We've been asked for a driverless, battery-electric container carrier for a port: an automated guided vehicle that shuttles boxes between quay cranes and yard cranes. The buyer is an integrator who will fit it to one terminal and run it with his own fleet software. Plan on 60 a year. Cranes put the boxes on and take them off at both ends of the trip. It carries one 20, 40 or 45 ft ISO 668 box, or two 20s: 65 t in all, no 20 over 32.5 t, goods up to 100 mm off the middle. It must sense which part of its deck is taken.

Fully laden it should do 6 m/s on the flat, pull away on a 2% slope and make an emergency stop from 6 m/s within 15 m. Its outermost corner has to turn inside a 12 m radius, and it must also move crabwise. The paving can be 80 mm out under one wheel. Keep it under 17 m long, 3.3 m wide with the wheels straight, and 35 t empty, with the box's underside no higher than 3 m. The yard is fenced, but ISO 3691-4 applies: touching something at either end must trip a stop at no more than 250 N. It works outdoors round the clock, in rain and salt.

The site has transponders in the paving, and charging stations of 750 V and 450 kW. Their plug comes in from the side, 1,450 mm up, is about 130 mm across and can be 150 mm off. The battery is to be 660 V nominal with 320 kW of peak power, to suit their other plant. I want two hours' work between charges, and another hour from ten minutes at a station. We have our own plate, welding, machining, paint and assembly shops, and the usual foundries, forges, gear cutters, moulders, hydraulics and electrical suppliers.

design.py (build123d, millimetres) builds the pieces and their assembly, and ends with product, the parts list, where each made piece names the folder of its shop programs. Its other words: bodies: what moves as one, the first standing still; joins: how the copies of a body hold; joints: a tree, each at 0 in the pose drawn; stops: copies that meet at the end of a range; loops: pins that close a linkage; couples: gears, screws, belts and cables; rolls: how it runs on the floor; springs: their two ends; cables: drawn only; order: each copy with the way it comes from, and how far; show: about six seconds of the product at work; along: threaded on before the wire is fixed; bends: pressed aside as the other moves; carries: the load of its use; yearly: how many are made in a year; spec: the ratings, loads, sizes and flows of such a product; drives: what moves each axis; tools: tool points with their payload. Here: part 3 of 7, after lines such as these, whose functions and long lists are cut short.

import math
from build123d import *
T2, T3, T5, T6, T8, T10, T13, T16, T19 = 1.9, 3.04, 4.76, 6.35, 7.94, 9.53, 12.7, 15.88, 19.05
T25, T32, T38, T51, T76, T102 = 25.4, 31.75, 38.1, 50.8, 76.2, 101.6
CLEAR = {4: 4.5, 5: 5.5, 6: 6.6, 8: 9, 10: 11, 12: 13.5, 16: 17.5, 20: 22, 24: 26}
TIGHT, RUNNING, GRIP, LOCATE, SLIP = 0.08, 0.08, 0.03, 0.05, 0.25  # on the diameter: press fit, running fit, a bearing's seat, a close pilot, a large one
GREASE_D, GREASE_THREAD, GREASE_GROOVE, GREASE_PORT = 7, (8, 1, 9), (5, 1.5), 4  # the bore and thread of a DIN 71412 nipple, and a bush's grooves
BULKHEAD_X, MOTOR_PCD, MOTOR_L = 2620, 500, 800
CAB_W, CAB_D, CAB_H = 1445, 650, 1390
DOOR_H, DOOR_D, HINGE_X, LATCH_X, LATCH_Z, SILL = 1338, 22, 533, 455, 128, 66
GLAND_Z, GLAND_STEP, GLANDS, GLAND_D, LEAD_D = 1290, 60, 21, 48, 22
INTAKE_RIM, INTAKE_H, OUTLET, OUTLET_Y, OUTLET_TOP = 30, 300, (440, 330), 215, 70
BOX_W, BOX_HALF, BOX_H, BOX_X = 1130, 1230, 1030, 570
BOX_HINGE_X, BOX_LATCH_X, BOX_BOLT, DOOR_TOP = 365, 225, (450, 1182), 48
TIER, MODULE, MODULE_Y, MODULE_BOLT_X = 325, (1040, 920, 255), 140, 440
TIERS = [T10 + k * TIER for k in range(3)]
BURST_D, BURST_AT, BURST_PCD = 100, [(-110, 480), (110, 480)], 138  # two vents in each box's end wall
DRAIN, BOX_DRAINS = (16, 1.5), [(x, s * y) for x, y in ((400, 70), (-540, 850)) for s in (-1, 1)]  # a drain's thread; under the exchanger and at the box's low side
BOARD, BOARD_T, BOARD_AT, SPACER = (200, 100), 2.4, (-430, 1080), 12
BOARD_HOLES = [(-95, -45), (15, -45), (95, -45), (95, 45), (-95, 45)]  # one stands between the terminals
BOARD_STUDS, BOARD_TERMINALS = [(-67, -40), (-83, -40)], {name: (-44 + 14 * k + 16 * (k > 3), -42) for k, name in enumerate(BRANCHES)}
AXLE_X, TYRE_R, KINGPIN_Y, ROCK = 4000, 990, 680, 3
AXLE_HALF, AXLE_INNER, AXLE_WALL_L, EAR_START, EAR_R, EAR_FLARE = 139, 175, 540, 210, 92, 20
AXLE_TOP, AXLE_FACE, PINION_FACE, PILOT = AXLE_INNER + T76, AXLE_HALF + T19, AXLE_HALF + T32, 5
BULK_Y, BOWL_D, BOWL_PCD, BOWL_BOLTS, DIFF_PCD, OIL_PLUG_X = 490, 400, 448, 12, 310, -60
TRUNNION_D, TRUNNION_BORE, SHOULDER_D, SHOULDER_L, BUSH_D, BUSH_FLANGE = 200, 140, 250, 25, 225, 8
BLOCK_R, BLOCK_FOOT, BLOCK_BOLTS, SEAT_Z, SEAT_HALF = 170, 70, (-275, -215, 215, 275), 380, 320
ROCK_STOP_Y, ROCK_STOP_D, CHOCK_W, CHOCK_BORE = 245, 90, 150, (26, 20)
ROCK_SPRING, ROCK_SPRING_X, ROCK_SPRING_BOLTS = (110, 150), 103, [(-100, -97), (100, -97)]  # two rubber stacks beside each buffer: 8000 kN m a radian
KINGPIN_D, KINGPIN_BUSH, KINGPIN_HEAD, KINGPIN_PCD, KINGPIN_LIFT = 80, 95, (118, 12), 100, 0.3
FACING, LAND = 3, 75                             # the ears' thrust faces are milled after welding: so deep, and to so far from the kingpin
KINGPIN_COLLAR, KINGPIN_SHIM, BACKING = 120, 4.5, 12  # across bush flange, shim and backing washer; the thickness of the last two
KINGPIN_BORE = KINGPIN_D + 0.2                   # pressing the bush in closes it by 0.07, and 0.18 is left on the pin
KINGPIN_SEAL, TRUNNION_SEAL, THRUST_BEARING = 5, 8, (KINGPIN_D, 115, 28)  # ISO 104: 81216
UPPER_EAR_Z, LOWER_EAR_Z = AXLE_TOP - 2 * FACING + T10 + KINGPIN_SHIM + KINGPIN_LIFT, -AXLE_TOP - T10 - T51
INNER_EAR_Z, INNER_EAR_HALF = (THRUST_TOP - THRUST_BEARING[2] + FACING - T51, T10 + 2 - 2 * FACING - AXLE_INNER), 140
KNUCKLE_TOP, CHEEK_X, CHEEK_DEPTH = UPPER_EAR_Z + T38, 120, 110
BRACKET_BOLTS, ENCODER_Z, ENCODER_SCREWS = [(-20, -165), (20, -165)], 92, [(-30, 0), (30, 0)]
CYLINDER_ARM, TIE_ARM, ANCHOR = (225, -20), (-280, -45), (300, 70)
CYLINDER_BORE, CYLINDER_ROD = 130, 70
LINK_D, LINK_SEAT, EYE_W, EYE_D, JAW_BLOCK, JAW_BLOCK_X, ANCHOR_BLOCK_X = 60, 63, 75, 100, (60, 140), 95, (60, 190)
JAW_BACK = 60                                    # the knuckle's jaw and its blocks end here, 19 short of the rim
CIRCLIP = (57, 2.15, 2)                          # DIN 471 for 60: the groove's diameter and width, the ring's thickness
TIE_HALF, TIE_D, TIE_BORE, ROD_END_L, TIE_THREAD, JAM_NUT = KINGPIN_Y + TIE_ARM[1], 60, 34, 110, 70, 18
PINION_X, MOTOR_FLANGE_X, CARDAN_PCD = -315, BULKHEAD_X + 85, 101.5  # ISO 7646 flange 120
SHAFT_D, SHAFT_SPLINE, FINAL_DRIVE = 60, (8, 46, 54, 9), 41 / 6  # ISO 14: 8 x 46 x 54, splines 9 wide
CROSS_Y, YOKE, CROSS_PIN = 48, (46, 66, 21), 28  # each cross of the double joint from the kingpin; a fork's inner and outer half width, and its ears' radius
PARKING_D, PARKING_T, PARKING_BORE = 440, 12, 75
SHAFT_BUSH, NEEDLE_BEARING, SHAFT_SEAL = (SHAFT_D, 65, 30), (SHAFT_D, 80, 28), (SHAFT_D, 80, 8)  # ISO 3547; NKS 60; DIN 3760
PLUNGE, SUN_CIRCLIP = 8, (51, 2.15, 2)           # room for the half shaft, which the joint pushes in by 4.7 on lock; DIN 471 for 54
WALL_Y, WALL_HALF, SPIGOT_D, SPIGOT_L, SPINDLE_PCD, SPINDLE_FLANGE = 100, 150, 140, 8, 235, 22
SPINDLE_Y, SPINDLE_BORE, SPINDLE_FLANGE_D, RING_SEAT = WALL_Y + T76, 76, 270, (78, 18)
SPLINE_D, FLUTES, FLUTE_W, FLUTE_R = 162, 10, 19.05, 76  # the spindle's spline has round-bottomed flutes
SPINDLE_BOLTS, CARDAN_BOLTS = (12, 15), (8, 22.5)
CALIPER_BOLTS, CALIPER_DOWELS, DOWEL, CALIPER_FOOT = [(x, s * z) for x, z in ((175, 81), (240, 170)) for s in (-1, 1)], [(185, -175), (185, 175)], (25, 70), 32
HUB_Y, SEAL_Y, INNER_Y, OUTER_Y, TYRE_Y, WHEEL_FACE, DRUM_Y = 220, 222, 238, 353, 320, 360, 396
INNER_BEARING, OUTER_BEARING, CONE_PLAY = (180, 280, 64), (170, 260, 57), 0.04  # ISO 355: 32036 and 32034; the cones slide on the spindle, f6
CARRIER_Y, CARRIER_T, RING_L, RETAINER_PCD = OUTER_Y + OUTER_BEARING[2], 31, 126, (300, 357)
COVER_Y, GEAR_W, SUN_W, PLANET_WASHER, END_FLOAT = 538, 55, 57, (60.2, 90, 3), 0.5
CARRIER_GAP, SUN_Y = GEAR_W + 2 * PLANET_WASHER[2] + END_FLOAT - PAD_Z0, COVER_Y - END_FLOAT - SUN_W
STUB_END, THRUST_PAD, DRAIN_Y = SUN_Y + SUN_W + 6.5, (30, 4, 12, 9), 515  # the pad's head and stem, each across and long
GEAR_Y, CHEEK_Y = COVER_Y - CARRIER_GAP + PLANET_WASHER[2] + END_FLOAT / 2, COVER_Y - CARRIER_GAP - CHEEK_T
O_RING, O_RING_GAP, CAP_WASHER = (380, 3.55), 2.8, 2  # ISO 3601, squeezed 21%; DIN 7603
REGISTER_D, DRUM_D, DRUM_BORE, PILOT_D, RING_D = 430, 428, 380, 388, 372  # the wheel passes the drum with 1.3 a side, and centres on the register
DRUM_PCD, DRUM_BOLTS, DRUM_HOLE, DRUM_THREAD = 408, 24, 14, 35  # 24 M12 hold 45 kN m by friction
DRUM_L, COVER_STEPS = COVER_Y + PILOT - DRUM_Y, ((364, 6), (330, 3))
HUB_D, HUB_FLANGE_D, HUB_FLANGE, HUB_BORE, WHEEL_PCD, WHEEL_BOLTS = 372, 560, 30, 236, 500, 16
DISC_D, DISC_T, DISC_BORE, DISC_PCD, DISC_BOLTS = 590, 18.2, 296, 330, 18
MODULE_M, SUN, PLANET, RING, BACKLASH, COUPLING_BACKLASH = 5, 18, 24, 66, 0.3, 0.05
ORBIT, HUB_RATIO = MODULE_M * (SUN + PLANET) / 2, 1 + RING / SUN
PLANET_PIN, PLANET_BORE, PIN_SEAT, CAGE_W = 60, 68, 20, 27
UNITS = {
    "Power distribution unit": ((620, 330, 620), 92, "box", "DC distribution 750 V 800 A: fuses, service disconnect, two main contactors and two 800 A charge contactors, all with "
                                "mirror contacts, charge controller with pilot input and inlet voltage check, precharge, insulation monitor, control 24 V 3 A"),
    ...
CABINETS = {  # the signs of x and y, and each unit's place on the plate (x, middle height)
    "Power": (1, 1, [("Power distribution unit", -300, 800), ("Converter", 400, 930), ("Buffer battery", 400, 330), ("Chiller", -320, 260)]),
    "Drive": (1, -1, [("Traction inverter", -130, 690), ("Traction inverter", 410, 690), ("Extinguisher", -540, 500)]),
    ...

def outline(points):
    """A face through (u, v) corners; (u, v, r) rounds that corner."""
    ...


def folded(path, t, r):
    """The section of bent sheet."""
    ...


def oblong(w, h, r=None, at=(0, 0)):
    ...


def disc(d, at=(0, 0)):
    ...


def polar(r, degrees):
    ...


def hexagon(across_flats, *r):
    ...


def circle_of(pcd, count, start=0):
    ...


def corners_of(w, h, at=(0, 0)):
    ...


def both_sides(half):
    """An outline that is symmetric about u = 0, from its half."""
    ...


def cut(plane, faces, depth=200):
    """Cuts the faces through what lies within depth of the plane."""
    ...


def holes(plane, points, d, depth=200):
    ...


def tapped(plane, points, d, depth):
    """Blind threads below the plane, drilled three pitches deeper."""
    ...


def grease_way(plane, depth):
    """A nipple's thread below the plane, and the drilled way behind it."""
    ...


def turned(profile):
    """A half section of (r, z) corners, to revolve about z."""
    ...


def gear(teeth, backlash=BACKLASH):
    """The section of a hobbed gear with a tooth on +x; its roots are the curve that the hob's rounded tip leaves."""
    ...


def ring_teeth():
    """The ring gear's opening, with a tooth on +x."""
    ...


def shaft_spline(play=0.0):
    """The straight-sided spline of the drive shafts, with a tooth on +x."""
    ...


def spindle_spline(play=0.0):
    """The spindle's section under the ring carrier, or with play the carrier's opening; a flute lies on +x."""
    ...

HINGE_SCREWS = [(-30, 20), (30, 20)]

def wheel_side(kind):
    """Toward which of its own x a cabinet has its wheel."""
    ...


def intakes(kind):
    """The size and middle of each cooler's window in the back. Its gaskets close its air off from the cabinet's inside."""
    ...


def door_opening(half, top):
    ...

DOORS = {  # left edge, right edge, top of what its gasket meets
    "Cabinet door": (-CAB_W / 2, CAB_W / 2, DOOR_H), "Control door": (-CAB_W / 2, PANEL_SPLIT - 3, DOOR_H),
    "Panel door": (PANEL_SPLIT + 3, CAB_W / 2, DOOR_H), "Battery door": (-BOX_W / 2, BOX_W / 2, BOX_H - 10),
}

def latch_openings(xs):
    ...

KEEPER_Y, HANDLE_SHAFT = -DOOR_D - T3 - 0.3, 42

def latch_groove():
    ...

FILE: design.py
def make_latch():
    """A paddle latch, +y up; its bolt lies behind the sill."""
    with BuildPart() as p:
        extrude(oblong(120, 146, 8), 5)
        extrude(latch_groove(), 2.8, mode=Mode.SUBTRACT)
        extrude(oblong(89.6, 98, 6, (0, -8.4)), -DOOR_D - 16)
        extrude(Pos(0, 0, KEEPER_Y) * oblong(30, 30, at=(0, -55)), -8)
        extrude(Pos(0, 0, 5) * oblong(74, 84, 6, (0, -6)), -16, mode=Mode.SUBTRACT)
        extrude(Pos(0, 0, -11) * oblong(44, 62, 4), 16)
    return p.part


def unit_bolts(name):
    (w, _, h), kg = UNITS[name][:2]
    return corners_of(w + 26, h - 60) if kg > 40 else [(-w / 2 - 13, 0), (w / 2 + 13, 0)]


def mounting_plate(kind):
    with BuildPart() as p:
        extrude(Plane.XZ * oblong(CAB_W - 90, 1180, 10, (-22 * wheel_side(kind), 630)), T10)
        holes(Plane.XZ, [(x + u, z + v) for name, x, z in CABINETS[kind][2] for u, v in unit_bolts(name)], 8)
        if kind == "Control":
            holes(Plane.XZ, [(BOARD_AT[0] - x, BOARD_AT[1] + y) for x, y in BOARD_HOLES], 4)
        for size, at in intakes(kind):
            cut(Plane.XZ, [oblong(*size, 10, at)])
    return p.part


def make_power_mounting_plate():
    return mounting_plate("Power")


def make_drive_mounting_plate():
    return mounting_plate("Drive")


def make_hydraulic_mounting_plate():
    return mounting_plate("Hydraulic")


def make_control_mounting_plate():
    return mounting_plate("Control")


def make_unit(name):
    """A bought unit on its 4 mm foot, standing out along +y; its sockets are in the bar on top."""
    (w, d, h), _, form, _ = UNITS[name]
    with BuildPart() as p:
        extrude(Plane.XZ * oblong(w + 48, h - 20, 6), -4)
        if form == "bottle":
            revolve(Pos(0, d - w / 2) * turned([(0, -h / 2), (0.3 * w, -h / 2), (w / 2, w / 6 - h / 2), (w / 2, h / 2 - w / 6), (0.3 * w, h / 2), (0, h / 2)]), Axis((0, d - w / 2, 0), (0, 0, 1)))
            extrude(Plane.XZ * oblong(w / 2, h / 2), -d / 2)
            extrude(disc(0.5 * w, (0, d - w / 2)), h / 2 + 20)
        else:
            extrude(Plane.XZ * oblong(w, h, 12), -d)
            extrude(oblong(w - 30, 50, 8, (0, d - 45)), h / 2 + 20)
        if form == "finned":
            extrude([Plane.XZ.offset(-d) * oblong(14, h - 50, at=((k - 3) * w / 8, 0)) for k in range(7)], 14, mode=Mode.SUBTRACT)
        if form == "fan":
            extrude(Plane.XZ * oblong(w - 2 * INTAKE_RIM, INTAKE_H, 10), -15, mode=Mode.SUBTRACT)
            extrude(Pos(0, 0, -h / 2) * oblong(*OUTLET, 10, (0, OUTLET_Y)), 15, mode=Mode.SUBTRACT)
        holes(Plane.XZ, unit_bolts(name), CLEAR[8], 5)
    return p.part


def make_interface_board():
    with BuildPart() as p:
        extrude(oblong(*BOARD, 3), BOARD_T)
        holes(Plane.XY, BOARD_HOLES + BOARD_STUDS, 4.3)
    return p.part


def make_board_spacer():
    with BuildPart() as p:
        extrude(hexagon(7), SPACER)
        extrude(disc(4), -6)
        extrude(Pos(0, 0, SPACER) * disc(4), -8, mode=Mode.SUBTRACT)
    return p.part


# ---- Battery boxes, about the middle of their underside

BOX_INSIDE = BOX_W / 2 - T3
MODULE_BOLTS = [(x, s * (MODULE_Y + MODULE[1] + 20)) for x in (-MODULE_BOLT_X, MODULE_BOLT_X) for s in (-1, 1)]
MANAGER, MANAGER_PANEL, MANAGER_OUT = (360, 260, 260), (210, 112, 83), 48  # its panel's width, height and middle, and how far its sockets stand out
MANAGER_X = BOX_INSIDE - MANAGER[0] / 2
MANAGER_BOLTS, PANEL_BOLTS = [(MANAGER_X - MANAGER[0] / 2 - 25, s * 70) for s in (-1, 1)], corners_of(160, MANAGER_PANEL[1] + 26, (0, MANAGER_PANEL[2]))
BOX_ROOF_HALF = BOX_HALF - DOOR_TOP - 4
SHELF_HALF = MODULE_Y + MODULE[1] + 40
SOCKET_Y, SOCKET_Z, BULKHEAD_GLAND = [42 * k for k in range(-2, 3)], 54, (500, MODULE[2] / 2)
SUPPLY_SOCKET, BURST_BOLTS = (SOCKET_Y[0], MANAGER_PANEL[2] + 25), circle_of(BURST_PCD, 4, 45)


def make_battery_floor():
    with BuildPart() as p:
        extrude(oblong(2 * BOX_INSIDE, 2 * (BOX_HALF - DOOR_D)), T10)
        holes(Plane.XY, MODULE_BOLTS, 8, 10)
        holes(Plane.XY, corners_of(2 * BOX_BOLT[0], 2 * BOX_BOLT[1]), 10, 10)
        holes(Plane.XY, BOX_DRAINS, DRAIN[0], 10)
    return p.part


def make_battery_frame():
    """Its top is folded under the roof, and leads rain from the hinge gap out over the gasket."""
    with BuildPart() as p:
        extrude(Plane.YZ * folded([(-DOOR_D, T10), (-DOOR_D, BOX_H - T5), (-DOOR_TOP - 14, BOX_H - T5)], T3, 5), BOX_INSIDE, both=True)
        cut(Plane.XZ, [door_opening(BOX_INSIDE, DOORS["Battery door"][2])])
    return p.part


def battery_wall(window):
    w, h, z = MANAGER_PANEL
    with BuildPart() as p:
        extrude(Plane.YZ * oblong(2 * (BOX_HALF - T3), BOX_H - T5, 10, (0, (BOX_H - T5) / 2)), T3 / 2, both=True)
        if window:
            cut(Plane.YZ, [oblong(w + 2, h + 2, 8, (0, TIERS[-1] + z))])
            holes(Plane.YZ, [(y, TIERS[-1] + v) for y, v in PANEL_BOLTS], CLEAR[6])
            holes(Plane.YZ, BURST_AT, BURST_D)
            holes(Plane.YZ, [(y + u, z + v) for y, z in BURST_AT for u, v in BURST_BOLTS], CLEAR[6])
    return p.part


def make_battery_wall():
    return battery_wall(False)


def make_battery_end_wall():
    """The manager's panel looks out through it, and the vents blow out through it, away from the doors."""
    return battery_wall(True)


def make_burst_vent():
    """It breathes through a membrane, and its lid lifts at 25 mbar, when a door has 2.5 kN on it."""
    r = BURST_D / 2
    with BuildPart() as p:
        revolve(turned([(r, 0), (r + 28, 0), (r + 28, 18), (r + 5, 18), (r + 5, 28, 6), (0, 28), (0, 22), (r, 22)]))
        holes(Plane.XY, BURST_BOLTS, 6, 16)
    return p.part


def make_drain_valve():
    """Its thread ends under the floor's face."""
    with BuildPart() as p:
        extrude(hexagon(22), 12)
        extrude(disc(DRAIN[0]), -9)
        holes(Plane.XY, [(0, 0)], 6)
    return p.part


def make_battery_bulkhead():
    """Under each shelf, it takes the modules' push to the floor when the vehicle brakes."""
    high = TIER - T5
    with BuildPart() as p:
        extrude(Plane.XZ * outline(both_sides([(BOX_INSIDE, 0), (BOX_INSIDE, high - 50), (BOX_INSIDE - 16, high - 50), (BOX_INSIDE - 16, high)])), T3 / 2, both=True)
        holes(Plane.XZ, [BULKHEAD_GLAND], GLAND_D)
    return p.part


def make_battery_shelf():
    with BuildPart() as p:
        extrude(Plane.XZ * folded([(BOX_INSIDE, -45), (BOX_INSIDE, 0), (-BOX_INSIDE, 0), (-BOX_INSIDE, -45)], T5, 8), SHELF_HALF, both=True)
        holes(Plane.XY, MODULE_BOLTS + MANAGER_BOLTS, CLEAR[8], 10)
        cut(Plane.XY, [oblong(440, 240, 40, (-260, 0))], 10)  # for the cooling air
    return p.part


def make_battery_roof():
    with BuildPart() as p:
        extrude(oblong(BOX_W, 2 * BOX_ROOF_HALF), -T5)
        holes(Plane.XY, [(k * BOX_HINGE_X + u, s * (BOX_ROOF_HALF + 2 - v)) for k in (-1, 0, 1) for u, v in HINGE_SCREWS for s in (-1, 1)], 5)
    return p.part


def make_battery_door():
    with BuildPart() as p:
        extrude(Plane.YZ * folded([(0, 0), (0, BOX_H), (-DOOR_TOP, BOX_H)], T3, 5), BOX_W / 2, both=True)
        cut(Plane.XZ, latch_openings((-BOX_LATCH_X, BOX_LATCH_X)), 10)
    return p.part


MODULE_POLES, PLUG_L, PLUG_D = (130, 390), 70, 36


def make_battery_module():
    """Its plugs face the door: the outer ones are its poles, plus at +x, and the inner ones pass the cell bus on. Its back is at y = 0."""
    w, d, h = MODULE
    with BuildPart() as p:
        extrude(oblong(w, d, 15, (0, d / 2)), h)
        extrude(oblong(w - 60, 60, 8, (0, d + 8)), 4)
        extrude([Plane.XZ.offset(-d) * disc(PLUG_D, (s * x, h / 2)) for x in MODULE_POLES for s in (-1, 1)], -PLUG_L)
        extrude([Pos(0, 0, h) * oblong(w - 120, 120, 20, (0, d * (k + 0.5) / 5)) for k in range(5)], -6, mode=Mode.SUBTRACT)
        holes(Plane.XY, [(s * MODULE_BOLT_X, d + 20) for s in (-1, 1)], CLEAR[8], 6)
    return p.part


def make_battery_manager():
    """Its panel has the sockets for both poles, the bus and the coolant, and over them the one for 24 V and the service disconnect with the fuse."""
    (w, d, h), (wide, high, z), face = MANAGER, MANAGER_PANEL, Plane.YZ.offset(BOX_INSIDE)
    with BuildPart() as p:
        extrude(oblong(100, 180, 8, (MANAGER_X - w / 2, 0)), 4)
        extrude(oblong(w, d, 12, (MANAGER_X, 0)), h)
        extrude(face * oblong(wide, high, 8, (0, z)), 8)
        extrude([face * f for f in (*(disc(34, (y, SOCKET_Z)) for y in SOCKET_Y), disc(22, SUPPLY_SOCKET), oblong(120, 44, 8, (0, z + 25)))], MANAGER_OUT)
        extrude([face * disc(6, q) for q in PANEL_BOLTS], -14, mode=Mode.SUBTRACT)
        holes(Plane.XY, MANAGER_BOLTS, CLEAR[8], 6)
    return p.part


# ---- Axle housing and mounting
# The housing's middle (pinion wall, bowl wall, anchor plate and jaw) is machined plate by plate, and then welded in a jig, on mandrels through its seats

EAR_NIPPLE, EAR_GREASE = Plane((*polar(EAR_R, 180 - EAR_FLARE), T76 / 2 - FACING), z_dir=(*polar(1, 180 - EAR_FLARE), 0)), EAR_R - KINGPIN_BUSH / 2 + 2


def thrust_face(z, side):
    """Mills an ear's face at z from its tip, which points to that side of y, to past the kingpin."""
    cut(Plane.XY.offset(z), [oblong(4 * LAND, 4 * LAND, at=(0, side * LAND))], FACING)


def axle_ear_outline():
    root, apex = EAR_START - KINGPIN_Y, EAR_R / math.sin(math.radians(EAR_FLARE))
    return outline(both_sides([(AXLE_HALF, root), (AXLE_HALF, apex - AXLE_HALF / math.tan(math.radians(EAR_FLARE))), (0, apex, EAR_R)]))


def make_axle_ear():
    """About the kingpin's axis; four of them are the top and bottom of the housing's arms."""
    with BuildPart() as p:
        extrude(axle_ear_outline(), T76)
        for z in (0, T76):
            thrust_face(z, 1)
        holes(Plane.XY, [(0, 0)], KINGPIN_BUSH)
        tapped(Plane.XY.offset(T76), BRACKET_BOLTS, 8, 14)
        grease_way(EAR_NIPPLE, EAR_GREASE)
    return p.part


def make_grease_nipple():
    with BuildPart() as p:
        extrude(hexagon(9), 3)
        revolve(turned([(0, -5.5), (GREASE_THREAD[0] / 2, -5.5), (GREASE_THREAD[0] / 2, 3), (2.2, 4), (2.2, 6), (3.25, 7.5), (2, 10), (0, 10)]))
    return p.part


WALL_CLAMPS = circle_of(TRUNNION_D + 70, 4, 45)  # the screws that hold it on the mill


def axle_wall(opening, t, half):
    with BuildPart() as p:
        extrude(oblong(2 * half, 2 * AXLE_TOP, 15), t)
        holes(Plane.XY, [(0, 0)], opening)
        if opening == BOWL_D:
            holes(Plane.XY, circle_of(BOWL_PCD, BOWL_BOLTS, 15), 16)
        else:
            holes(Plane.XY, WALL_CLAMPS, 7)
    return p.part


def make_pinion_wall():
    return axle_wall(TRUNNION_D, T32, AXLE_WALL_L)


def make_bowl_wall():
    return axle_wall(BOWL_D, T19, BULK_Y + 8)


def make_bowl_plate():
    """Top and bottom of the differential's room; the gearbox's filler or drain is reached through its plugged hole."""
    with BuildPart() as p:
        extrude(oblong(2 * AXLE_HALF, 2 * EAR_START), -T16)
        holes(Plane.XY, [(OIL_PLUG_X, 0)], 16)
    return p.part


def make_axle_bulkhead():
    with BuildPart() as p:
        extrude(oblong(2 * AXLE_HALF, 2 * AXLE_INNER), -T38)
        holes(Plane.XY, [(0, 0)], SHAFT_BUSH[1] - GRIP)
        extrude(disc(SHAFT_SEAL[1]), -SHAFT_SEAL[2], mode=Mode.SUBTRACT)
    return p.part


def make_bowl_cover():
    """Its pilot takes the trunnion's load into the wall."""
    with BuildPart() as p:
        extrude(disc(BOWL_D - SLIP), PILOT)
        extrude(Pos(0, 0, PILOT) * disc(BOWL_PCD + 48), T38 - PILOT)
        holes(Plane.XY, [(0, 0)], TRUNNION_D)
        holes(Plane.XY, circle_of(BOWL_PCD, BOWL_BOLTS, 15) + circle_of(DIFF_PCD, 4, 45), CLEAR[16])
    return p.part


JOURNAL_END, TRUNNION_SPIGOT = SHOULDER_L + BUSH_FLANGE + T76 + 2, (TRUNNION_D - LOCATE) / 2
TRUNNION = [(TRUNNION_BORE / 2, -T19 + 1), (TRUNNION_SPIGOT - 1, -T19 + 1), (TRUNNION_SPIGOT, -T19 + 2), (TRUNNION_SPIGOT, 0), (SHOULDER_D / 2, 0), (SHOULDER_D / 2, SHOULDER_L),
            (TRUNNION_D / 2 - 0.2, SHOULDER_L), (TRUNNION_D / 2 - 0.2, JOURNAL_END - 2), (TRUNNION_D / 2 - 2.2, JOURNAL_END), (TRUNNION_BORE / 2, JOURNAL_END)]


def make_trunnion():
    with BuildPart() as p:
        revolve(turned(TRUNNION))
    return p.part


def flanged_bush(bore, seat, length, flange_d, flange, seal=0):
    """seal: the depth of a seal's seat in the flange."""
    r, outer = bore / 2, (seat + TIGHT) / 2
    mouth = [(r, 1 + seal - flange), (r + 1, seal - flange), *[(seat / 2, seal - flange), (seat / 2, -flange)] * bool(seal)]
    return [*mouth, (flange_d / 2, -flange), (flange_d / 2, 0), (outer, 0), (outer, length - 1), (outer - 1, length), (r + 1, length), (r, length - 1)]


TRUNNION_BUSH = flanged_bush(TRUNNION_D, BUSH_D, T76 - TRUNNION_SEAL, SHOULDER_D, BUSH_FLANGE)
KINGPIN_SLEEVE = flanged_bush(KINGPIN_BORE, KINGPIN_BUSH, T76 - 2 * FACING - KINGPIN_SEAL, KINGPIN_COLLAR, T10, KINGPIN_SEAL)


def greased_bush(profile, bore, seat):
    """Grease runs round the outer groove, and through two holes into the inner one."""
    wide, deep = GREASE_GROOVE
    with BuildPart() as p:
        revolve(turned(profile))
        for groove in (disc(seat + 2) - disc(seat - 2 * deep), disc(bore + 2 * deep)):
            extrude(Pos(0, 0, T76 / 2) * groove, wide / 2, both=True, mode=Mode.SUBTRACT)
        holes(Plane.YZ, [(0, T76 / 2)], GREASE_PORT)
    return p.part


def make_trunnion_bush():
    return greased_bush(TRUNNION_BUSH, TRUNNION_D, BUSH_D)


def make_kingpin_bush():
    return greased_bush(KINGPIN_SLEEVE, KINGPIN_BORE, KINGPIN_BUSH)


def make_backing_washer():
    """Bridges the bush's bore, so that the thrust bearing's washer is backed all over."""
    return ring_shape(KINGPIN_D + 0.5, KINGPIN_COLLAR, BACKING)


def make_kingpin_shim():
    """Ground to suit, so that the knuckle lifts by 0.3."""
    return ring_shape(KINGPIN_D + 0.5, KINGPIN_COLLAR, KINGPIN_SHIM)


BLOCK_NIPPLE, BLOCK_GREASE = Plane.YZ.offset(BLOCK_R), BLOCK_R - BUSH_D / 2 + 2
BLOCK_CLAMPS = [*circle_of(BUSH_D + 66, 4, 45), (-100, 260), (100, 260)]  # the screws that hold it on the mill


def block_outline(stock=0):
    foot, half = SEAT_Z - BLOCK_FOOT, BLOCK_BOLTS[-1] + 35
    return outline(both_sides([(BLOCK_R, -BLOCK_R, BLOCK_R - 10), (BLOCK_R, foot, 15), (half, foot), (half, SEAT_Z + stock)]))


def make_pillow_block():
    with BuildPart() as p:
        extrude(block_outline(), T76 / 2, both=True)
        holes(Plane.XY, [(0, 0)], BUSH_D)
        holes(Plane.XY, BLOCK_CLAMPS, 7)
        holes(Plane.XZ.offset(-SEAT_Z), [(y, 0) for y in BLOCK_BOLTS], CLEAR[20], BLOCK_FOOT)
        grease_way(BLOCK_NIPPLE, BLOCK_GREASE)
    return p.part


ROCK_EDGE = ROCK_STOP_Y + ROCK_STOP_D / 2
ROCK_GAP = ROCK_EDGE * math.tan(math.radians(ROCK)) + AXLE_TOP * (1 / math.cos(math.radians(ROCK)) - 1)


def make_rock_buffer():
    with BuildPart() as p:
        extrude(disc(ROCK_STOP_D), AXLE_TOP + ROCK_GAP - SEAT_Z)
        extrude(disc(16), 32)
    return p.part


CHOCK_H = SEAT_Z - AXLE_TOP - T3


def spring_plate(t):
    """About the buffer, which passes through it; it hangs from z = 0."""
    long, wide = ROCK_SPRING
    with BuildPart() as p:
        extrude(oblong(2 * ROCK_SPRING_X + long, wide + 50, 6, (0, -25)), -t)
        holes(Plane.XY, [(0, 0)], ROCK_STOP_D + 2)
        holes(Plane.XY, ROCK_SPRING_BOLTS, CLEAR[16])
    return p.part


def make_spring_shim():
    """Chosen from 0 to 6 thick, so that the springs just meet the level axle."""
    return spring_plate(T3)


def make_rock_spring_plate():
    return spring_plate(T19)


def make_rock_spring():
    with BuildPart() as p:
        extrude(oblong(*ROCK_SPRING, 6), T19 - CHOCK_H)
    return p.part


def make_axle_chock():
    with BuildPart() as p:
        extrude(oblong(CHOCK_W, T76), CHOCK_H)
        holes(Plane.XY, [(0, 0)], CLEAR[16])
        holes(Plane.XY, [(0, 0)], *CHOCK_BORE)
    return p.part


def make_chock_shim():
    """Chosen from 0 to 6 thick, so that the chock meets the level axle."""
    with BuildPart() as p:
        extrude(oblong(CHOCK_W, T76, 6), -T3)
        holes(Plane.XY, [(0, 0)], CLEAR[16])
    return p.part


ANCHOR_CLAMPS = [*corners_of(200, 340), (245, 0)]  # the screws that hold it on the mill


def anchor_nose():
    x, y = ANCHOR
    return [(AXLE_FACE + 35, y + 50), (x + 56, y + 50, 50), (x + 56, -y - 50, 50), (AXLE_FACE + 35, -y - 50)]


def make_anchor_plate():
    """The cylinders' eyes lie between it and its jaw. The pins are pressed into the jaw, and have room here for what the welding jig lets the two stray."""
    x, y = ANCHOR
    with BuildPart() as p:
        extrude(outline([(-AXLE_HALF, -EAR_START), (-AXLE_HALF, EAR_START), (AXLE_HALF, EAR_START), *anchor_nose(), (AXLE_HALF, -EAR_START)]), T51)
        holes(Plane.XY, [(x, y), (x, -y)], LINK_D + SLIP)
        holes(Plane.XY, ANCHOR_CLAMPS, 7)
        holes(Plane.XY, [(OIL_PLUG_X, 0)], 62)
    return p.part


def make_anchor_jaw():
    x, y = ANCHOR
    with BuildPart() as p:
        extrude(outline([(20, -y - 15), (20, y + 15), *anchor_nose()]), T25)
        holes(Plane.XY, [(x, y), (x, -y)], LINK_SEAT)
    return p.part


def make_jaw_block():
    with BuildPart() as p:
        extrude(oblong(*JAW_BLOCK), T76)
    return p.part


def make_anchor_pad():
    with BuildPart() as p:
        extrude(oblong(2 * AXLE_HALF - 20, 2 * EAR_START - 20), T10)
        holes(Plane.XY, [(OIL_PLUG_X, 0)], 62)
    return p.part


# ---- Differential and shafts

def make_differential_case():
    with BuildPart() as p:
        revolve(turned([(0, AXLE_FACE - PILOT), (190, AXLE_FACE - PILOT), (190, -60), (TRUNNION_BORE / 2 + 20, -135), (TRUNNION_BORE / 2 - 0.05, -135),
                        (TRUNNION_BORE / 2 - 0.05, PINION_X + 35), (0, PINION_X + 35)]))
        for s in (-1, 1):
            holes(Plane.YZ.offset(160 * s), [(0, 0)], SHAFT_D + 2, 40)
            holes(Plane.YZ.offset(65 * s), [(0, 0)], 100.2, 55.2)
        extrude(Pos(0, 0, -50) * disc(70.2), PINION_X, mode=Mode.SUBTRACT)
        extrude([Pos(0, 0, AXLE_FACE - PILOT) * disc(16, q) for q in circle_of(DIFF_PCD, 4, 45)], -30, mode=Mode.SUBTRACT)
    return p.part


def make_differential_output():
    with BuildPart() as p:
        extrude(Pos(0, 0, 10) * disc(100), 110)
        extrude(Pos(0, 0, 40) * shaft_spline(), 80, mode=Mode.SUBTRACT)
    return p.part


def make_differential_pinion():
    with BuildPart() as p:
        revolve(turned([(0, -50.2), (35, -50.2), (35, PINION_X + 16), (60, PINION_X + 16), (60, PINION_X), (0, PINION_X)]))
        holes(Plane.XY.offset(PINION_X), circle_of(CARDAN_PCD, *CARDAN_BOLTS), 10, 16)
    return p.part


def yoke(length, throat):
    """A fork about its cross, with its ears on x and its back toward +z."""
    inner, outer, r = YOKE
    with BuildPart() as p:
        extrude(Plane.YZ * outline(both_sides([(r, -r, r - 1), (r, length)])), outer, both=True)
        cut(Plane.XZ, [outline(both_sides([(inner, -r - 1), (inner, throat, 12)]))] + [outline([(s * (outer + 1), throat - 6), (s * (outer + 1), length + 1), (s * 36, length + 1)]) for s in (-1, 1)])
        holes(Plane.YZ, [(0, 0)], CROSS_PIN + 0.1)
    return p.part


def drive_shaft(round_end, spline_end):
    """Its ends are measured from the kingpin."""
    with BuildPart() as p:
        add(yoke(64, 40))
        extrude(Pos(0, 0, 62) * disc(SHAFT_D), round_end - CROSS_Y - 62)
        extrude(Pos(0, 0, round_end - CROSS_Y) * shaft_spline(0.1), spline_end - round_end)
    return p.part


def make_half_shaft():
    """It plunges through its bush, in the differential's spline."""
    return drive_shaft(KINGPIN_Y - 120 - PLUNGE, KINGPIN_Y - 40 - PLUNGE)


def make_stub_shaft():
    """A circlip holds the sun against its shoulder, and both are kept between the spindle's thrust ring and the cap's pad."""
    with BuildPart() as p:
        add(drive_shaft(SUN_Y, STUB_END))
        extrude(Pos(0, 0, SUN_Y + SUN_W - CROSS_Y) * (disc(SHAFT_D) - disc(SUN_CIRCLIP[0])), SUN_CIRCLIP[1], mode=Mode.SUBTRACT)
    return p.part


def make_joint_cross():
    with BuildPart() as p:
        for plane in (Plane.XY, Plane.YZ):
            extrude(plane * disc(CROSS_PIN), YOKE[1] - 1, both=True)
            extrude(plane * disc(CROSS_PIN + 8), YOKE[0] - 0.1, both=True)
    return p.part


def make_centre_yoke():
    """Two forks back to back, in one forging."""
    with BuildPart() as p:
        add(yoke(CROSS_Y, 28))
        mirror(about=Plane.XY.offset(CROSS_Y))
    return p.part


CARDAN_L = AXLE_X + PINION_X - MOTOR_FLANGE_X - PARKING_T


def make_cardan_shaft():
    end = [(60, 0), (60, 12), (38, 12), (38, 68), (56, 80), (56, 135), (36, 150)]
    with BuildPart() as p:
        revolve(turned([(0, 0), *end, (45, 165), (45, CARDAN_L - 380), (36, CARDAN_L - 365), *[(r, CARDAN_L - z) for r, z in end[::-1]], (0, CARDAN_L)]))
        for z in (0, CARDAN_L):
            holes(Plane.XY.offset(z), circle_of(CARDAN_PCD, *CARDAN_BOLTS), CLEAR[10], 12)
    return p.part


def make_motor_stator():
    """About its flange's face, with the terminal box toward +y."""
    with BuildPart() as p:
        revolve(turned([(0, -MOTOR_L), (90, -MOTOR_L), (90, 50 - MOTOR_L), (225, 50 - MOTOR_L), (245, 70 - MOTOR_L), (245, -40), (275, -40), (275, 0), (125, 0), (125, 12), (0, 12)]))
        for k in range(8):
            extrude(Pos(0, 0, -140 - 70 * k) * disc(516), 22)
        extrude(Plane.XZ.offset(-200) * oblong(300, 260, 20, (0, -480)), -180)
        extrude(Pos(0, 0, 12) * disc(90.2), -100, mode=Mode.SUBTRACT)
        extrude(Pos(0, 0, -80) * disc(282), 190 - MOTOR_L, mode=Mode.SUBTRACT)
        extrude([disc(20, q) for q in circle_of(MOTOR_PCD, 4, 45)], -35, mode=Mode.SUBTRACT)
    return p.part


def make_motor_rotor():
    face = MOTOR_FLANGE_X - BULKHEAD_X
    with BuildPart() as p:
        revolve(turned([(0, 110.2 - MOTOR_L), (140, 110.2 - MOTOR_L), (140, -80.2), (45, -80.2), (45, face - 22), (62, face - 22), (62, face), (0, face)]))
        extrude(Pos(0, 0, face) * disc(PARKING_BORE - LOCATE), PARKING_T - 0.5)
        holes(Plane.XY.offset(face), circle_of(CARDAN_PCD, *CARDAN_BOLTS), 10, 22)
    return p.part


PARKING_WINDOWS = [(at, 50) for at in circle_of(220, 6)]


def make_parking_disc():
    with BuildPart() as p:
        extrude(disc(PARKING_D), PARKING_T)
        holes(Plane.XY, [(0, 0)], PARKING_BORE)
        holes(Plane.XY, circle_of(CARDAN_PCD, *CARDAN_BOLTS), CLEAR[10])
        cut(Plane.XY, [disc(d, at) for at, d in PARKING_WINDOWS])
    return p.part


def make_parking_caliper():
    """About the motor's axis at the bulkhead's face, standing toward +y."""
    slot = MOTOR_FLANGE_X - BULKHEAD_X - T19
    with BuildPart() as p:
        extrude(oblong(170, 70, 10, (0, 290)), 20)
        extrude(oblong(90, 130, 15, (0, 225)), slot + PARKING_T + 45)
        extrude(Pos(0, 0, slot + PARKING_T + 45) * disc(84, (0, 205)), 35)
        extrude(Pos(0, 0, slot - 0.5) * disc(PARKING_D + 10), PARKING_T + 1, mode=Mode.SUBTRACT)
        holes(Plane.XY, [(-60, 290), (60, 290)], CLEAR[16], 20)
    return p.part


# ---- Steering

KINGPIN_BOLTS = circle_of(KINGPIN_PCD, 4, 45)

def make_knuckle_wall():
    """Toward -x it has a horn above the caliper and one below."""
    ends = [(WALL_HALF, UPPER_EAR_Z), (WALL_HALF - 25, KNUCKLE_TOP)], [(WALL_HALF - 25, LOWER_EAR_Z), (WALL_HALF, LOWER_EAR_Z + T51)]
    horn = [(205, 137, 15), (275, 137, 10), (275, 205, 35)]
    horned = [*ends[1], *[(x, -z, r) for x, z, r in horn[::-1]], *horn, *ends[0]]
    with BuildPart() as p:
        extrude(outline([*ends[1], (WALL_HALF, -165), (205, -112, 20), (205, 112, 20), *ends[0], *[(-q[0], *q[1:]) for q in horned[::-1]]]), T76)
        holes(Plane.XY, [(0, 0)], SPIGOT_D)
        holes(Plane.XY, circle_of(SPINDLE_PCD, *SPINDLE_BOLTS) + [(-x, z) for x, z in CALIPER_BOLTS], 20)
        holes(Plane.XY, [(-x, z) for x, z in CALIPER_DOWELS], DOWEL[0])
    return p.part


def make_upper_ear():
    with BuildPart() as p:
        extrude(outline(both_sides([(70, -85, 70), (WALL_HALF - 25, WALL_Y)])), T38)
        thrust_face(0, -1)
        holes(Plane.XY, [(0, 0)], KINGPIN_D)
        tapped(Plane.XY.offset(T38), KINGPIN_BOLTS, 8, 16)
    return p.part


def make_inner_ear():
    """Each kingpin lies in one of these and in an outer ear, so it is in double shear; the upper one carries the thrust bearing."""
    with BuildPart() as p:
        extrude(outline(both_sides([(50, -72, 72), (INNER_EAR_HALF, WALL_Y - CHEEK_DEPTH), (INNER_EAR_HALF, WALL_Y)])), T51)
        thrust_face(T51, -1)
        holes(Plane.XY, [(0, 0)], KINGPIN_D)
    return p.part


def make_knuckle_cheek():
    """Two of them close the inner ears and the wall into a box round the joint."""
    with BuildPart() as p:
        extrude(Plane.YZ * oblong(CHEEK_DEPTH, INNER_EAR_Z[0] - INNER_EAR_Z[1] - T51), T25 / 2, both=True)
    return p.part


def arm_outline(*back):
    """back: the corners of the edge toward the wheel, from -x to +x."""
    (cx, cy), (tx, ty) = CYLINDER_ARM, TIE_ARM
    return outline([(cx + 55, cy + 52, 48), (cx + 55, cy - 54, 48), (0, -100, 300), (tx - 55, ty - 54, 48), (tx - 55, ty + 52, 48), *back])


def make_steering_arm():
    """The knuckle's lower ear, with an arm for the cylinder and one for the tie rod; turned over for the other side."""
    with BuildPart() as p:
        extrude(arm_outline((10 - WALL_HALF, 62), (25 - WALL_HALF, WALL_Y), (WALL_HALF - 25, WALL_Y), (WALL_HALF - 10, 62)), T51 / 2, both=True)
        holes(Plane.XY, [(0, 0)], KINGPIN_D)
        for face in (Plane.XY, -Plane.XY):
            tapped(face.offset(T51 / 2), KINGPIN_BOLTS, 8, 16)
        holes(Plane.XY, [CYLINDER_ARM, TIE_ARM], LINK_D)
    return p.part


def make_arm_jaw():
    """Under the eyes, so that their pins are in double shear; the lower kingpin goes in through its notch."""
    r = KINGPIN_HEAD[0] / 2 + 3
    with BuildPart() as p:
        extrude(arm_outline((10 - WALL_HALF, JAW_BACK), (-r, JAW_BACK), (-r, -r, r - 1), (r, -r, r - 1), (r, JAW_BACK), (WALL_HALF - 10, JAW_BACK)), T25 / 2, both=True)
        holes(Plane.XY, [CYLINDER_ARM, TIE_ARM], LINK_SEAT)
    return p.part


def stepped_pin(head_d, head, steps):
    """A head below z = 0, then each (diameter, length) in turn, each with a lead-in."""
    profile, z = [(0, -head), (head_d / 2 - 1, -head), (head_d / 2, 1 - head), (head_d / 2, 0)], 0
    for d, length in steps:
        profile += [(d / 2, z), (d / 2, z + length - 1), (d / 2 - 1, z + length)]
        z += length
    return profile + [(0, z)]


UPPER_KINGPIN = stepped_pin(*KINGPIN_HEAD, [(KINGPIN_D - LOCATE, KNUCKLE_TOP - INNER_EAR_Z[0] - 1)])
LOWER_KINGPIN = stepped_pin(*KINGPIN_HEAD, [(KINGPIN_D - LOCATE, INNER_EAR_Z[1] + T51 - LOWER_EAR_Z - 1)])
LINK_GRIP, LINK_HEAD, LINK_PORT = T25 + T76 + T51 + 0.8, (78, 10), T25 + T76 / 2
LINK_PIN = stepped_pin(*LINK_HEAD, [(LINK_SEAT + TIGHT, T25 - 1), (LINK_D - RUNNING, LINK_GRIP + 8 - T25)])
LINK_NIPPLE, LINK_GREASE = (-Plane.XY).offset(LINK_HEAD[1]), LINK_HEAD[1] + LINK_PORT + 3
MAGNET, MAGNET_SEAT, MAGNET_LIFT, ENCODER_GAP = (20, 6), 20.5, 10, 7  # magnetised across; 10 clear of the steel, it gives the encoder's chip about 55 mT
HOLDER_TOP = MAGNET_LIFT + MAGNET[1]
MAGNET_HOLDER = stepped_pin(28, HOLDER_TOP, [(MAGNET_SEAT - 0.1, MAGNET[1] - 0.5)])


def make_upper_kingpin():
    with BuildPart() as p:
        revolve(turned(UPPER_KINGPIN))
        holes(Plane.XY, KINGPIN_BOLTS, CLEAR[8])
        extrude(Pos(0, 0, -KINGPIN_HEAD[1]) * disc(MAGNET_SEAT), MAGNET[1], mode=Mode.SUBTRACT)
    return p.part


def make_lower_kingpin():
    with BuildPart() as p:
        revolve(turned(LOWER_KINGPIN))
        holes(Plane.XY, KINGPIN_BOLTS, CLEAR[8])
    return p.part


def make_link_pin():
    with BuildPart() as p:
        revolve(turned(LINK_PIN))
        extrude(Pos(0, 0, LINK_GRIP) * (disc(LINK_D + 2) - disc(CIRCLIP[0])), CIRCLIP[1], mode=Mode.SUBTRACT)
        grease_way(LINK_NIPPLE, LINK_GREASE)
        holes(Plane.YZ, [(0, LINK_PORT)], GREASE_PORT)
    return p.part


def circlip(size, wide):
    groove, _, t = size
    with BuildPart() as p:
        extrude(disc(groove + 2 * wide, (0, -wide / 5)), t)
        cut(Plane.XY, [disc(groove), oblong(1.2 * wide, 4 * wide, at=(0, groove / 2))])
    return p.part


def make_magnet_holder():
    """Of brass, so that the kingpin doesn't short the magnet's field."""
    with BuildPart() as p:
        revolve(turned(MAGNET_HOLDER))
        extrude(Pos(0, 0, -HOLDER_TOP) * disc(MAGNET_SEAT), MAGNET[1], mode=Mode.SUBTRACT)
    return p.part


def make_encoder_magnet():
    with BuildPart() as p:
        extrude(disc(MAGNET[0]), MAGNET[1])
    return p.part


def make_encoder_bracket():
    """From the axle's upper ear over the kingpin's head."""
    with BuildPart() as p:
        extrude(Plane.YZ * folded([(-190, 0), (-124, 0), (-124, ENCODER_Z), (35, ENCODER_Z)], T6, 8), 40, both=True)
        holes(Plane.XY, BRACKET_BOLTS, CLEAR[8])
        holes(Plane.XY, [(0, 0)], 37)
        holes(Plane.XY, ENCODER_SCREWS, 6)
    return p.part


def make_steering_encoder():
    """Its nose stands over the kingpin's magnet, and its plug points to -y."""
    with BuildPart() as p:
        extrude(oblong(76, 50, 10), 4)
        extrude(disc(44), 38)
        extrude(disc(36), KNUCKLE_TOP + KINGPIN_HEAD[1] + HOLDER_TOP + ENCODER_GAP - AXLE_TOP - ENCODER_Z - T6)
        extrude(Plane.XZ * disc(18, (0, 24)), 45)
        holes(Plane.XY, ENCODER_SCREWS, CLEAR[6], 5)
    return p.part


def eye(at=(0, 0)):
    return Face(disc(EYE_D, at).outer_wire(), [disc(LINK_D, at).outer_wire()])


CYLINDER_PORTS, PORT_Z = (120, 370), 96


def make_cylinder_barrel():
    """From its eye along +x, with both ports on top."""
    with BuildPart() as p:
        extrude(eye(), EYE_W / 2, both=True)
        extrude(oblong(60, 60, at=(65, 0)), EYE_W / 2, both=True)
        extrude(Plane.YZ.offset(90) * disc(CYLINDER_BORE + 20), 320)
        extrude([disc(32, (x, 0)) for x in CYLINDER_PORTS], PORT_Z)
        extrude(Plane.YZ.offset(102) * disc(CYLINDER_BORE), 283, mode=Mode.SUBTRACT)
        extrude(Plane.YZ.offset(385) * disc(CYLINDER_ROD + 0.1), 25, mode=Mode.SUBTRACT)
    return p.part


def make_cylinder_rod():
    """From its eye along -x to the piston."""
    with BuildPart() as p:
        extrude(eye(), EYE_W / 2, both=True)
        extrude(Plane.YZ.offset(-36) * disc(CYLINDER_ROD - 0.1), -320)
        extrude(Plane.YZ.offset(-350) * disc(CYLINDER_BORE - 0.1), -28)
    return p.part


def make_tie_rod():
    half = TIE_HALF - ROD_END_L
    with BuildPart() as p:
        extrude(disc(TIE_D), half, both=True)
        holes(Plane.XY, [(0, 0)], TIE_BORE, half)
        for s in (-1, 1):
            holes(Plane.XY.offset(s * half), [(0, 0)], 36, TIE_THREAD)
    return p.part


ROD_THREAD = (ROD_END_L - JAM_NUT - 12, ROD_END_L + TIE_THREAD - 15)


def make_rod_end():
    """Half a turn sets the toe by 0.2 degrees; a jam nut locks it."""
    with BuildPart() as p:
        extrude(eye(), EYE_W / 2, both=True)
        extrude(Plane.XZ.offset(36) * disc(50), ROD_THREAD[0] - 36)
        extrude(Plane.XZ.offset(ROD_THREAD[0]) * disc(36), ROD_THREAD[1] - ROD_THREAD[0])
    return p.part


# ---- Wheel ends: z runs outward along the wheel's axis, from the kingpin

NUT_Y, NUT_D, NUT_L, SEAL_D = CARRIER_Y + CARRIER_T, 130, 21, 200  # lock nut M130 x 2
SPINDLE_START, SPINDLE_END, SPLINE_END = SPINDLE_Y - SPIGOT_L, NUT_Y + NUT_L + 1, NUT_Y - 4
PILOT_SEAT, PILOT_END, SPIGOT_R = (NEEDLE_BEARING[1] - GRIP) / 2, SPINDLE_START + SHAFT_SEAL[2] + 1 + NEEDLE_BEARING[2], (SPIGOT_D - SLIP) / 2
INNER_CONE, OUTER_CONE = (INNER_BEARING[0] - CONE_PLAY) / 2, (OUTER_BEARING[0] - CONE_PLAY) / 2
SPINDLE = [(SPINDLE_BORE / 2, PILOT_END), (PILOT_SEAT, PILOT_END), (PILOT_SEAT, SPINDLE_START), (SPIGOT_R - 1, SPINDLE_START),
           (SPIGOT_R, SPINDLE_START + 1), (SPIGOT_R, SPINDLE_Y), (SPINDLE_FLANGE_D / 2, SPINDLE_Y), (SPINDLE_FLANGE_D / 2, SPINDLE_Y + SPINDLE_FLANGE),
           (SEAL_D / 2, SPINDLE_Y + SPINDLE_FLANGE), (SEAL_D / 2, INNER_Y - 1), (SEAL_D / 2 - 1, INNER_Y), (INNER_CONE, INNER_Y), (INNER_CONE, INNER_Y + INNER_BEARING[2] + 3),
           (OUTER_CONE, OUTER_Y - 6), (OUTER_CONE, CARRIER_Y - 2), (OUTER_CONE - 1, CARRIER_Y - 1), (SPLINE_D / 2, CARRIER_Y - 1), (SPLINE_D / 2, SPLINE_END - 1),
           (SPLINE_D / 2 - 1, SPLINE_END), (NUT_D / 2, SPLINE_END), (NUT_D / 2, SPINDLE_END - 1.5), (NUT_D / 2 - 1.5, SPINDLE_END), (RING_SEAT[0] / 2, SPINDLE_END),
           (RING_SEAT[0] / 2, SPINDLE_END - RING_SEAT[1]), (SPINDLE_BORE / 2, SPINDLE_END - RING_SEAT[1])]


def make_spindle():
    with BuildPart() as p:
        revolve(turned(SPINDLE))
        extrude(Pos(0, 0, CARRIER_Y - 1) * (disc(SPLINE_D) - spindle_spline()), CARRIER_T, mode=Mode.SUBTRACT)
        holes(Plane.XY.offset(SPINDLE_Y), circle_of(SPINDLE_PCD, *SPINDLE_BOLTS), CLEAR[20], 30)
    return p.part


RING_OUT, RING_PLUG = SUN_Y - END_FLOAT - SPINDLE_END, (RING_SEAT[0] + TIGHT) / 2
THRUST_RING = [(SHAFT_D / 2 + 1, -RING_OUT), (38, -RING_OUT), (44, 6 - RING_OUT), (44, 0), (RING_PLUG, 0), (RING_PLUG, 15), (RING_PLUG - 1, 16), (SHAFT_D / 2 + 1, 16)]


def make_thrust_ring():
    """In the spindle's end. It meets the sun inside its teeth when the joint pulls the stub shaft; oil passes its bore to the needle bearing."""
    with BuildPart() as p:
        revolve(turned(THRUST_RING))
    return p.part


def ring_shape(bore, outside, width):
    with BuildPart() as p:
        with BuildSketch():
            Circle(outside / 2)
            Circle(bore / 2, mode=Mode.SUBTRACT)
        extrude(amount=width)
    return p.part


def bearing_ring(size, outer, taper):
    """Cup or cone of a taper bearing; the cone has its wide end at z = 0 and is drawn in one with its rollers."""
    bore, outside, width = size
    race, step = (bore + outside) / 4 + taper, 2 * taper
    with BuildPart() as p:
        if outer:
            start = width * 0.2
            revolve(turned([(race - step * start / width + 0.05, start), (outside / 2, start), (outside / 2, width), (race - step + 0.05, width)]))
        else:
            revolve(turned([(bore / 2, 0), (race, 0), (race - step, width), (bore / 2, width)]))
    return p.part


def shaft_bearing(size):
    """The shaft's hardened journal runs in it, and slides."""
    bore, outside, width = size
    return ring_shape(bore + RUNNING, outside, width)


def make_hub_seal():
    """Its case is 0.3 over the bore, and its lip is drawn 0.8 into the spindle's land."""
    case, land = INNER_BEARING[1] / 2 + 0.15, SEAL_D / 2
    with BuildPart() as p:
        revolve(turned([(case, 0), (case, 15), (case - 5, 15), (case - 5, 3), (land + 5, 3), (land + 3, 13), (land - 0.8, 11), (land + 2, 3), (land + 2, 0)]))
    return p.part


def lip_seal(shaft, bore, width):
    """DIN 3760; its lip is drawn 0.6 into the shaft."""
    case, land = bore / 2 + 0.15, shaft / 2
    with BuildPart() as p:
        revolve(turned([(case, 0), (case, width), (case - 2.5, width), (case - 2.5, 2), (land + 3.5, 2), (land + 2, width - 0.5), (land - 0.6, width - 2), (land + 1.5, 2), (land + 1.5, 0)]))
    return p.part


def make_o_ring():
    with BuildPart() as p:
        Torus(sum(O_RING) / 2, O_RING[1] / 2)
    return p.part


def make_lock_nut():
    with BuildPart() as p:
        add(ring_shape(NUT_D, 175, NUT_L))
        cut(Plane.XY, [Rot(0, 0, 90 * k) * oblong(12, 14, at=(87.5, 0)) for k in range(4)])
    return p.part


HUB_SHOULDER, INNER_CUP, OUTER_CUP = INNER_Y + INNER_BEARING[2], INNER_BEARING[1] - GRIP, OUTER_BEARING[1] - GRIP


def hub_section(stock=0.0):
    """The outside and the cored inside, parted at the flange's back with 2 degrees of draft; stock lies on all that is machined."""
    parting, lean, cast = WHEEL_FACE - HUB_FLANGE, math.tan(math.radians(2)), (2.5,) * bool(stock)
    inner, outer, spigot, draft = INNER_CUP / 2 - stock, OUTER_CUP / 2 - stock, (DISC_BORE - SLIP) / 2 + stock, stock / 4
    low, seat, face, rim, top = HUB_Y - PILOT - stock, HUB_Y - stock, WHEEL_FACE + stock, DRUM_Y + stock, DRUM_Y + PILOT + stock
    outside = [(inner, low), (spigot, low), (spigot + draft, seat, *cast), (HUB_D / 2 - stock * lean, seat), (HUB_D / 2 + (parting - HUB_Y) * lean, parting, 8), (HUB_FLANGE_D / 2, parting),
               (HUB_FLANGE_D / 2 - (face - parting) * lean, face), (REGISTER_D / 2 + stock + draft, face, *cast), (REGISTER_D / 2 + stock, rim),
               ((PILOT_D - SLIP) / 2 + stock + draft, rim, *cast), ((PILOT_D - SLIP) / 2 + stock, top), (outer, top)]
    inside = [(outer, OUTER_Y + stock, *cast), (HUB_BORE / 2, OUTER_Y + stock), (HUB_BORE / 2, OUTER_Y - 12), (130, OUTER_Y - 24, 8), (130, HUB_SHOULDER - stock), (inner, HUB_SHOULDER - stock, *cast)]
    return outside, inside


def make_wheel_hub():
    with BuildPart() as p:
        revolve(turned(sum(hub_section(), [])))
        holes(Plane.XY.offset(WHEEL_FACE), circle_of(WHEEL_PCD, WHEEL_BOLTS), 20, HUB_FLANGE + 1)
        tapped(Plane.XY.offset(DRUM_Y), circle_of(DRUM_PCD, DRUM_BOLTS, 7.5), 12, DRUM_THREAD)
        tapped(Plane((0, 0, HUB_Y), (1, 0, 0), (0, 0, -1)), circle_of(DISC_PCD, DISC_BOLTS), 16, 26)
    return p.part


def make_brake_disc():
    with BuildPart() as p:
        extrude(disc(DISC_D), -DISC_T)
        holes(Plane.XY, [(0, 0)], DISC_BORE)
        holes(Plane.XY, circle_of(DISC_PCD, DISC_BOLTS), CLEAR[16])
    return p.part


def make_brake_caliper():
    """Dowelled and bolted to the back of the knuckle wall; its pads stand 0.5 off the disc."""
    near, far = HUB_Y - DISC_T - 0.5, HUB_Y + 0.5
    with BuildPart() as p:
        extrude(Pos(0, 0, 140) * outline([(212, -130, 20), (316, -130, 20), (346, 0, 300), (316, 130, 20), (212, 130, 20)]), 135)
        extrude(Pos(0, 0, WALL_Y) * oblong(122, 410, 30, (211, 0)), -CALIPER_FOOT)
        extrude(Pos(0, 0, WALL_Y) * oblong(60, 240, 8, (242, 0)), 40)
        extrude(Pos(0, 0, near) * disc(DISC_D + 10), far - near, mode=Mode.SUBTRACT)
        holes(Plane.XY.offset(WALL_Y), CALIPER_BOLTS, CLEAR[20], CALIPER_FOOT)
        holes(Plane.XY.offset(WALL_Y), CALIPER_DOWELS, DOWEL[0] + GRIP, CALIPER_FOOT)
    return p.part


def make_caliper_dowel():
    with BuildPart() as p:
        extrude(disc(DOWEL[0] + 0.02), DOWEL[1])
        chamfer(p.edges().filter_by(GeomType.CIRCLE), 1.5)
        holes(Plane.XY, [(0, 0)], 14, 24)
    return p.part


CARRIER_TURN = 180 / RING  # half a pitch: the carrier's teeth stand in the ring's gaps
CARRIER_HOLES, CARRIER_SCREWS = circle_of(240, 6, 30), circle_of(RETAINER_PCD[0], 4, 45 - CARRIER_TURN)


def carrier_opening():
    return Rot(0, 0, -CARRIER_TURN) * spindle_spline(0.1)


def make_ring_carrier():
    """Splined on the spindle. Its teeth hold the ring gear, which floats on them and centres itself on the planets."""
    with BuildPart() as p:
        extrude(gear(RING, COUPLING_BACKLASH), CARRIER_T)
        cut(Plane.XY, [carrier_opening()])
        holes(Plane.XY, CARRIER_HOLES, 25)
        tapped(Plane((0, 0, 0), (1, 0, 0), (0, 0, -1)), [(x, -y) for x, y in CARRIER_SCREWS], 6, 12)
    return p.part


def make_ring_gear():
    with BuildPart() as p:
        extrude(disc(RING_D), RING_L)
        cut(Plane.XY, [outline(ring_teeth())])
        tapped(-Plane.XY, circle_of(RETAINER_PCD[1], 4), 6, 12)
    return p.part


RETAINER_SCREWS = circle_of(RETAINER_PCD[0], 4, 45) + circle_of(RETAINER_PCD[1], 4)


def make_ring_retainer():
    """Keeps the ring gear on its carrier lengthwise; the teeth take the torque."""
    with BuildPart() as p:
        extrude(disc(RING_D), -T3)
        holes(Plane.XY, [(0, 0)], RETAINER_PCD[0] - 20)
        holes(Plane.XY, RETAINER_SCREWS, CLEAR[6])
    return p.part


def make_sun_gear():
    with BuildPart() as p:
        extrude(gear(SUN), SUN_W)
        cut(Plane.XY, [shaft_spline()])
    return p.part


def make_planet_gear():
    with BuildPart() as p:
        extrude(gear(PLANET), GEAR_W)
        holes(Plane.XY, [(0, 0)], PLANET_BORE)
    return p.part


def make_planet_bearing():
    return ring_shape(PLANET_PIN + 0.06, PLANET_BORE, CAGE_W)


PLANET_PIN_L, PIN_VENT, PULLER = COVER_Y + PIN_SEAT - CHEEK_Y, 8.5, (10, 12)
PLANET_STUD = [(0, 0), (PLANET_PIN / 2 - 1, 0), (PLANET_PIN / 2, 1), (PLANET_PIN / 2, PLANET_PIN_L - 1), (PLANET_PIN / 2 - 1, PLANET_PIN_L), (0, PLANET_PIN_L)]


def make_planet_pin():
    """It lies in the cheek and stands on the floor of its seat in the cover. Its bore vents that seat, and is tapped for a puller."""
    with BuildPart() as p:
        revolve(turned(PLANET_STUD))
        holes(Plane.XY, [(0, 0)], PIN_VENT)
        holes(Plane.XY, [(0, 0)], *PULLER)
    return p.part


def make_hub_drum():
    with BuildPart() as p:
        extrude(disc(DRUM_D), DRUM_L)
        holes(Plane.XY, [(0, 0)], DRUM_BORE)
        for z in (0, DRUM_L):
            holes(Plane.XY.offset(z), [(0, 0)], PILOT_D, PILOT + O_RING_GAP)
        holes(Plane.XY, circle_of(DRUM_PCD, DRUM_BOLTS, 7.5), DRUM_HOLE)
        holes(Plane.YZ.offset(DRUM_D / 2), [(0, DRAIN_Y - DRUM_Y)], DRAIN[0], 30)  # the oil drain
    return p.part


def make_drain_plug():
    """It lies sunk in the drum, so that the wheel passes over it."""
    with BuildPart() as p:
        extrude(disc(DRAIN[0]), -10)
        extrude(hexagon(8), -5, mode=Mode.SUBTRACT)
    return p.part


CAP_THREAD, CAP_RELIEF, CAP_DOME, CAP_FLATS = 36, (33, 4.15), 12, 50
PLANETS, POST_TURNS = circle_of(2 * ORBIT, 3), (60, 180, 300)
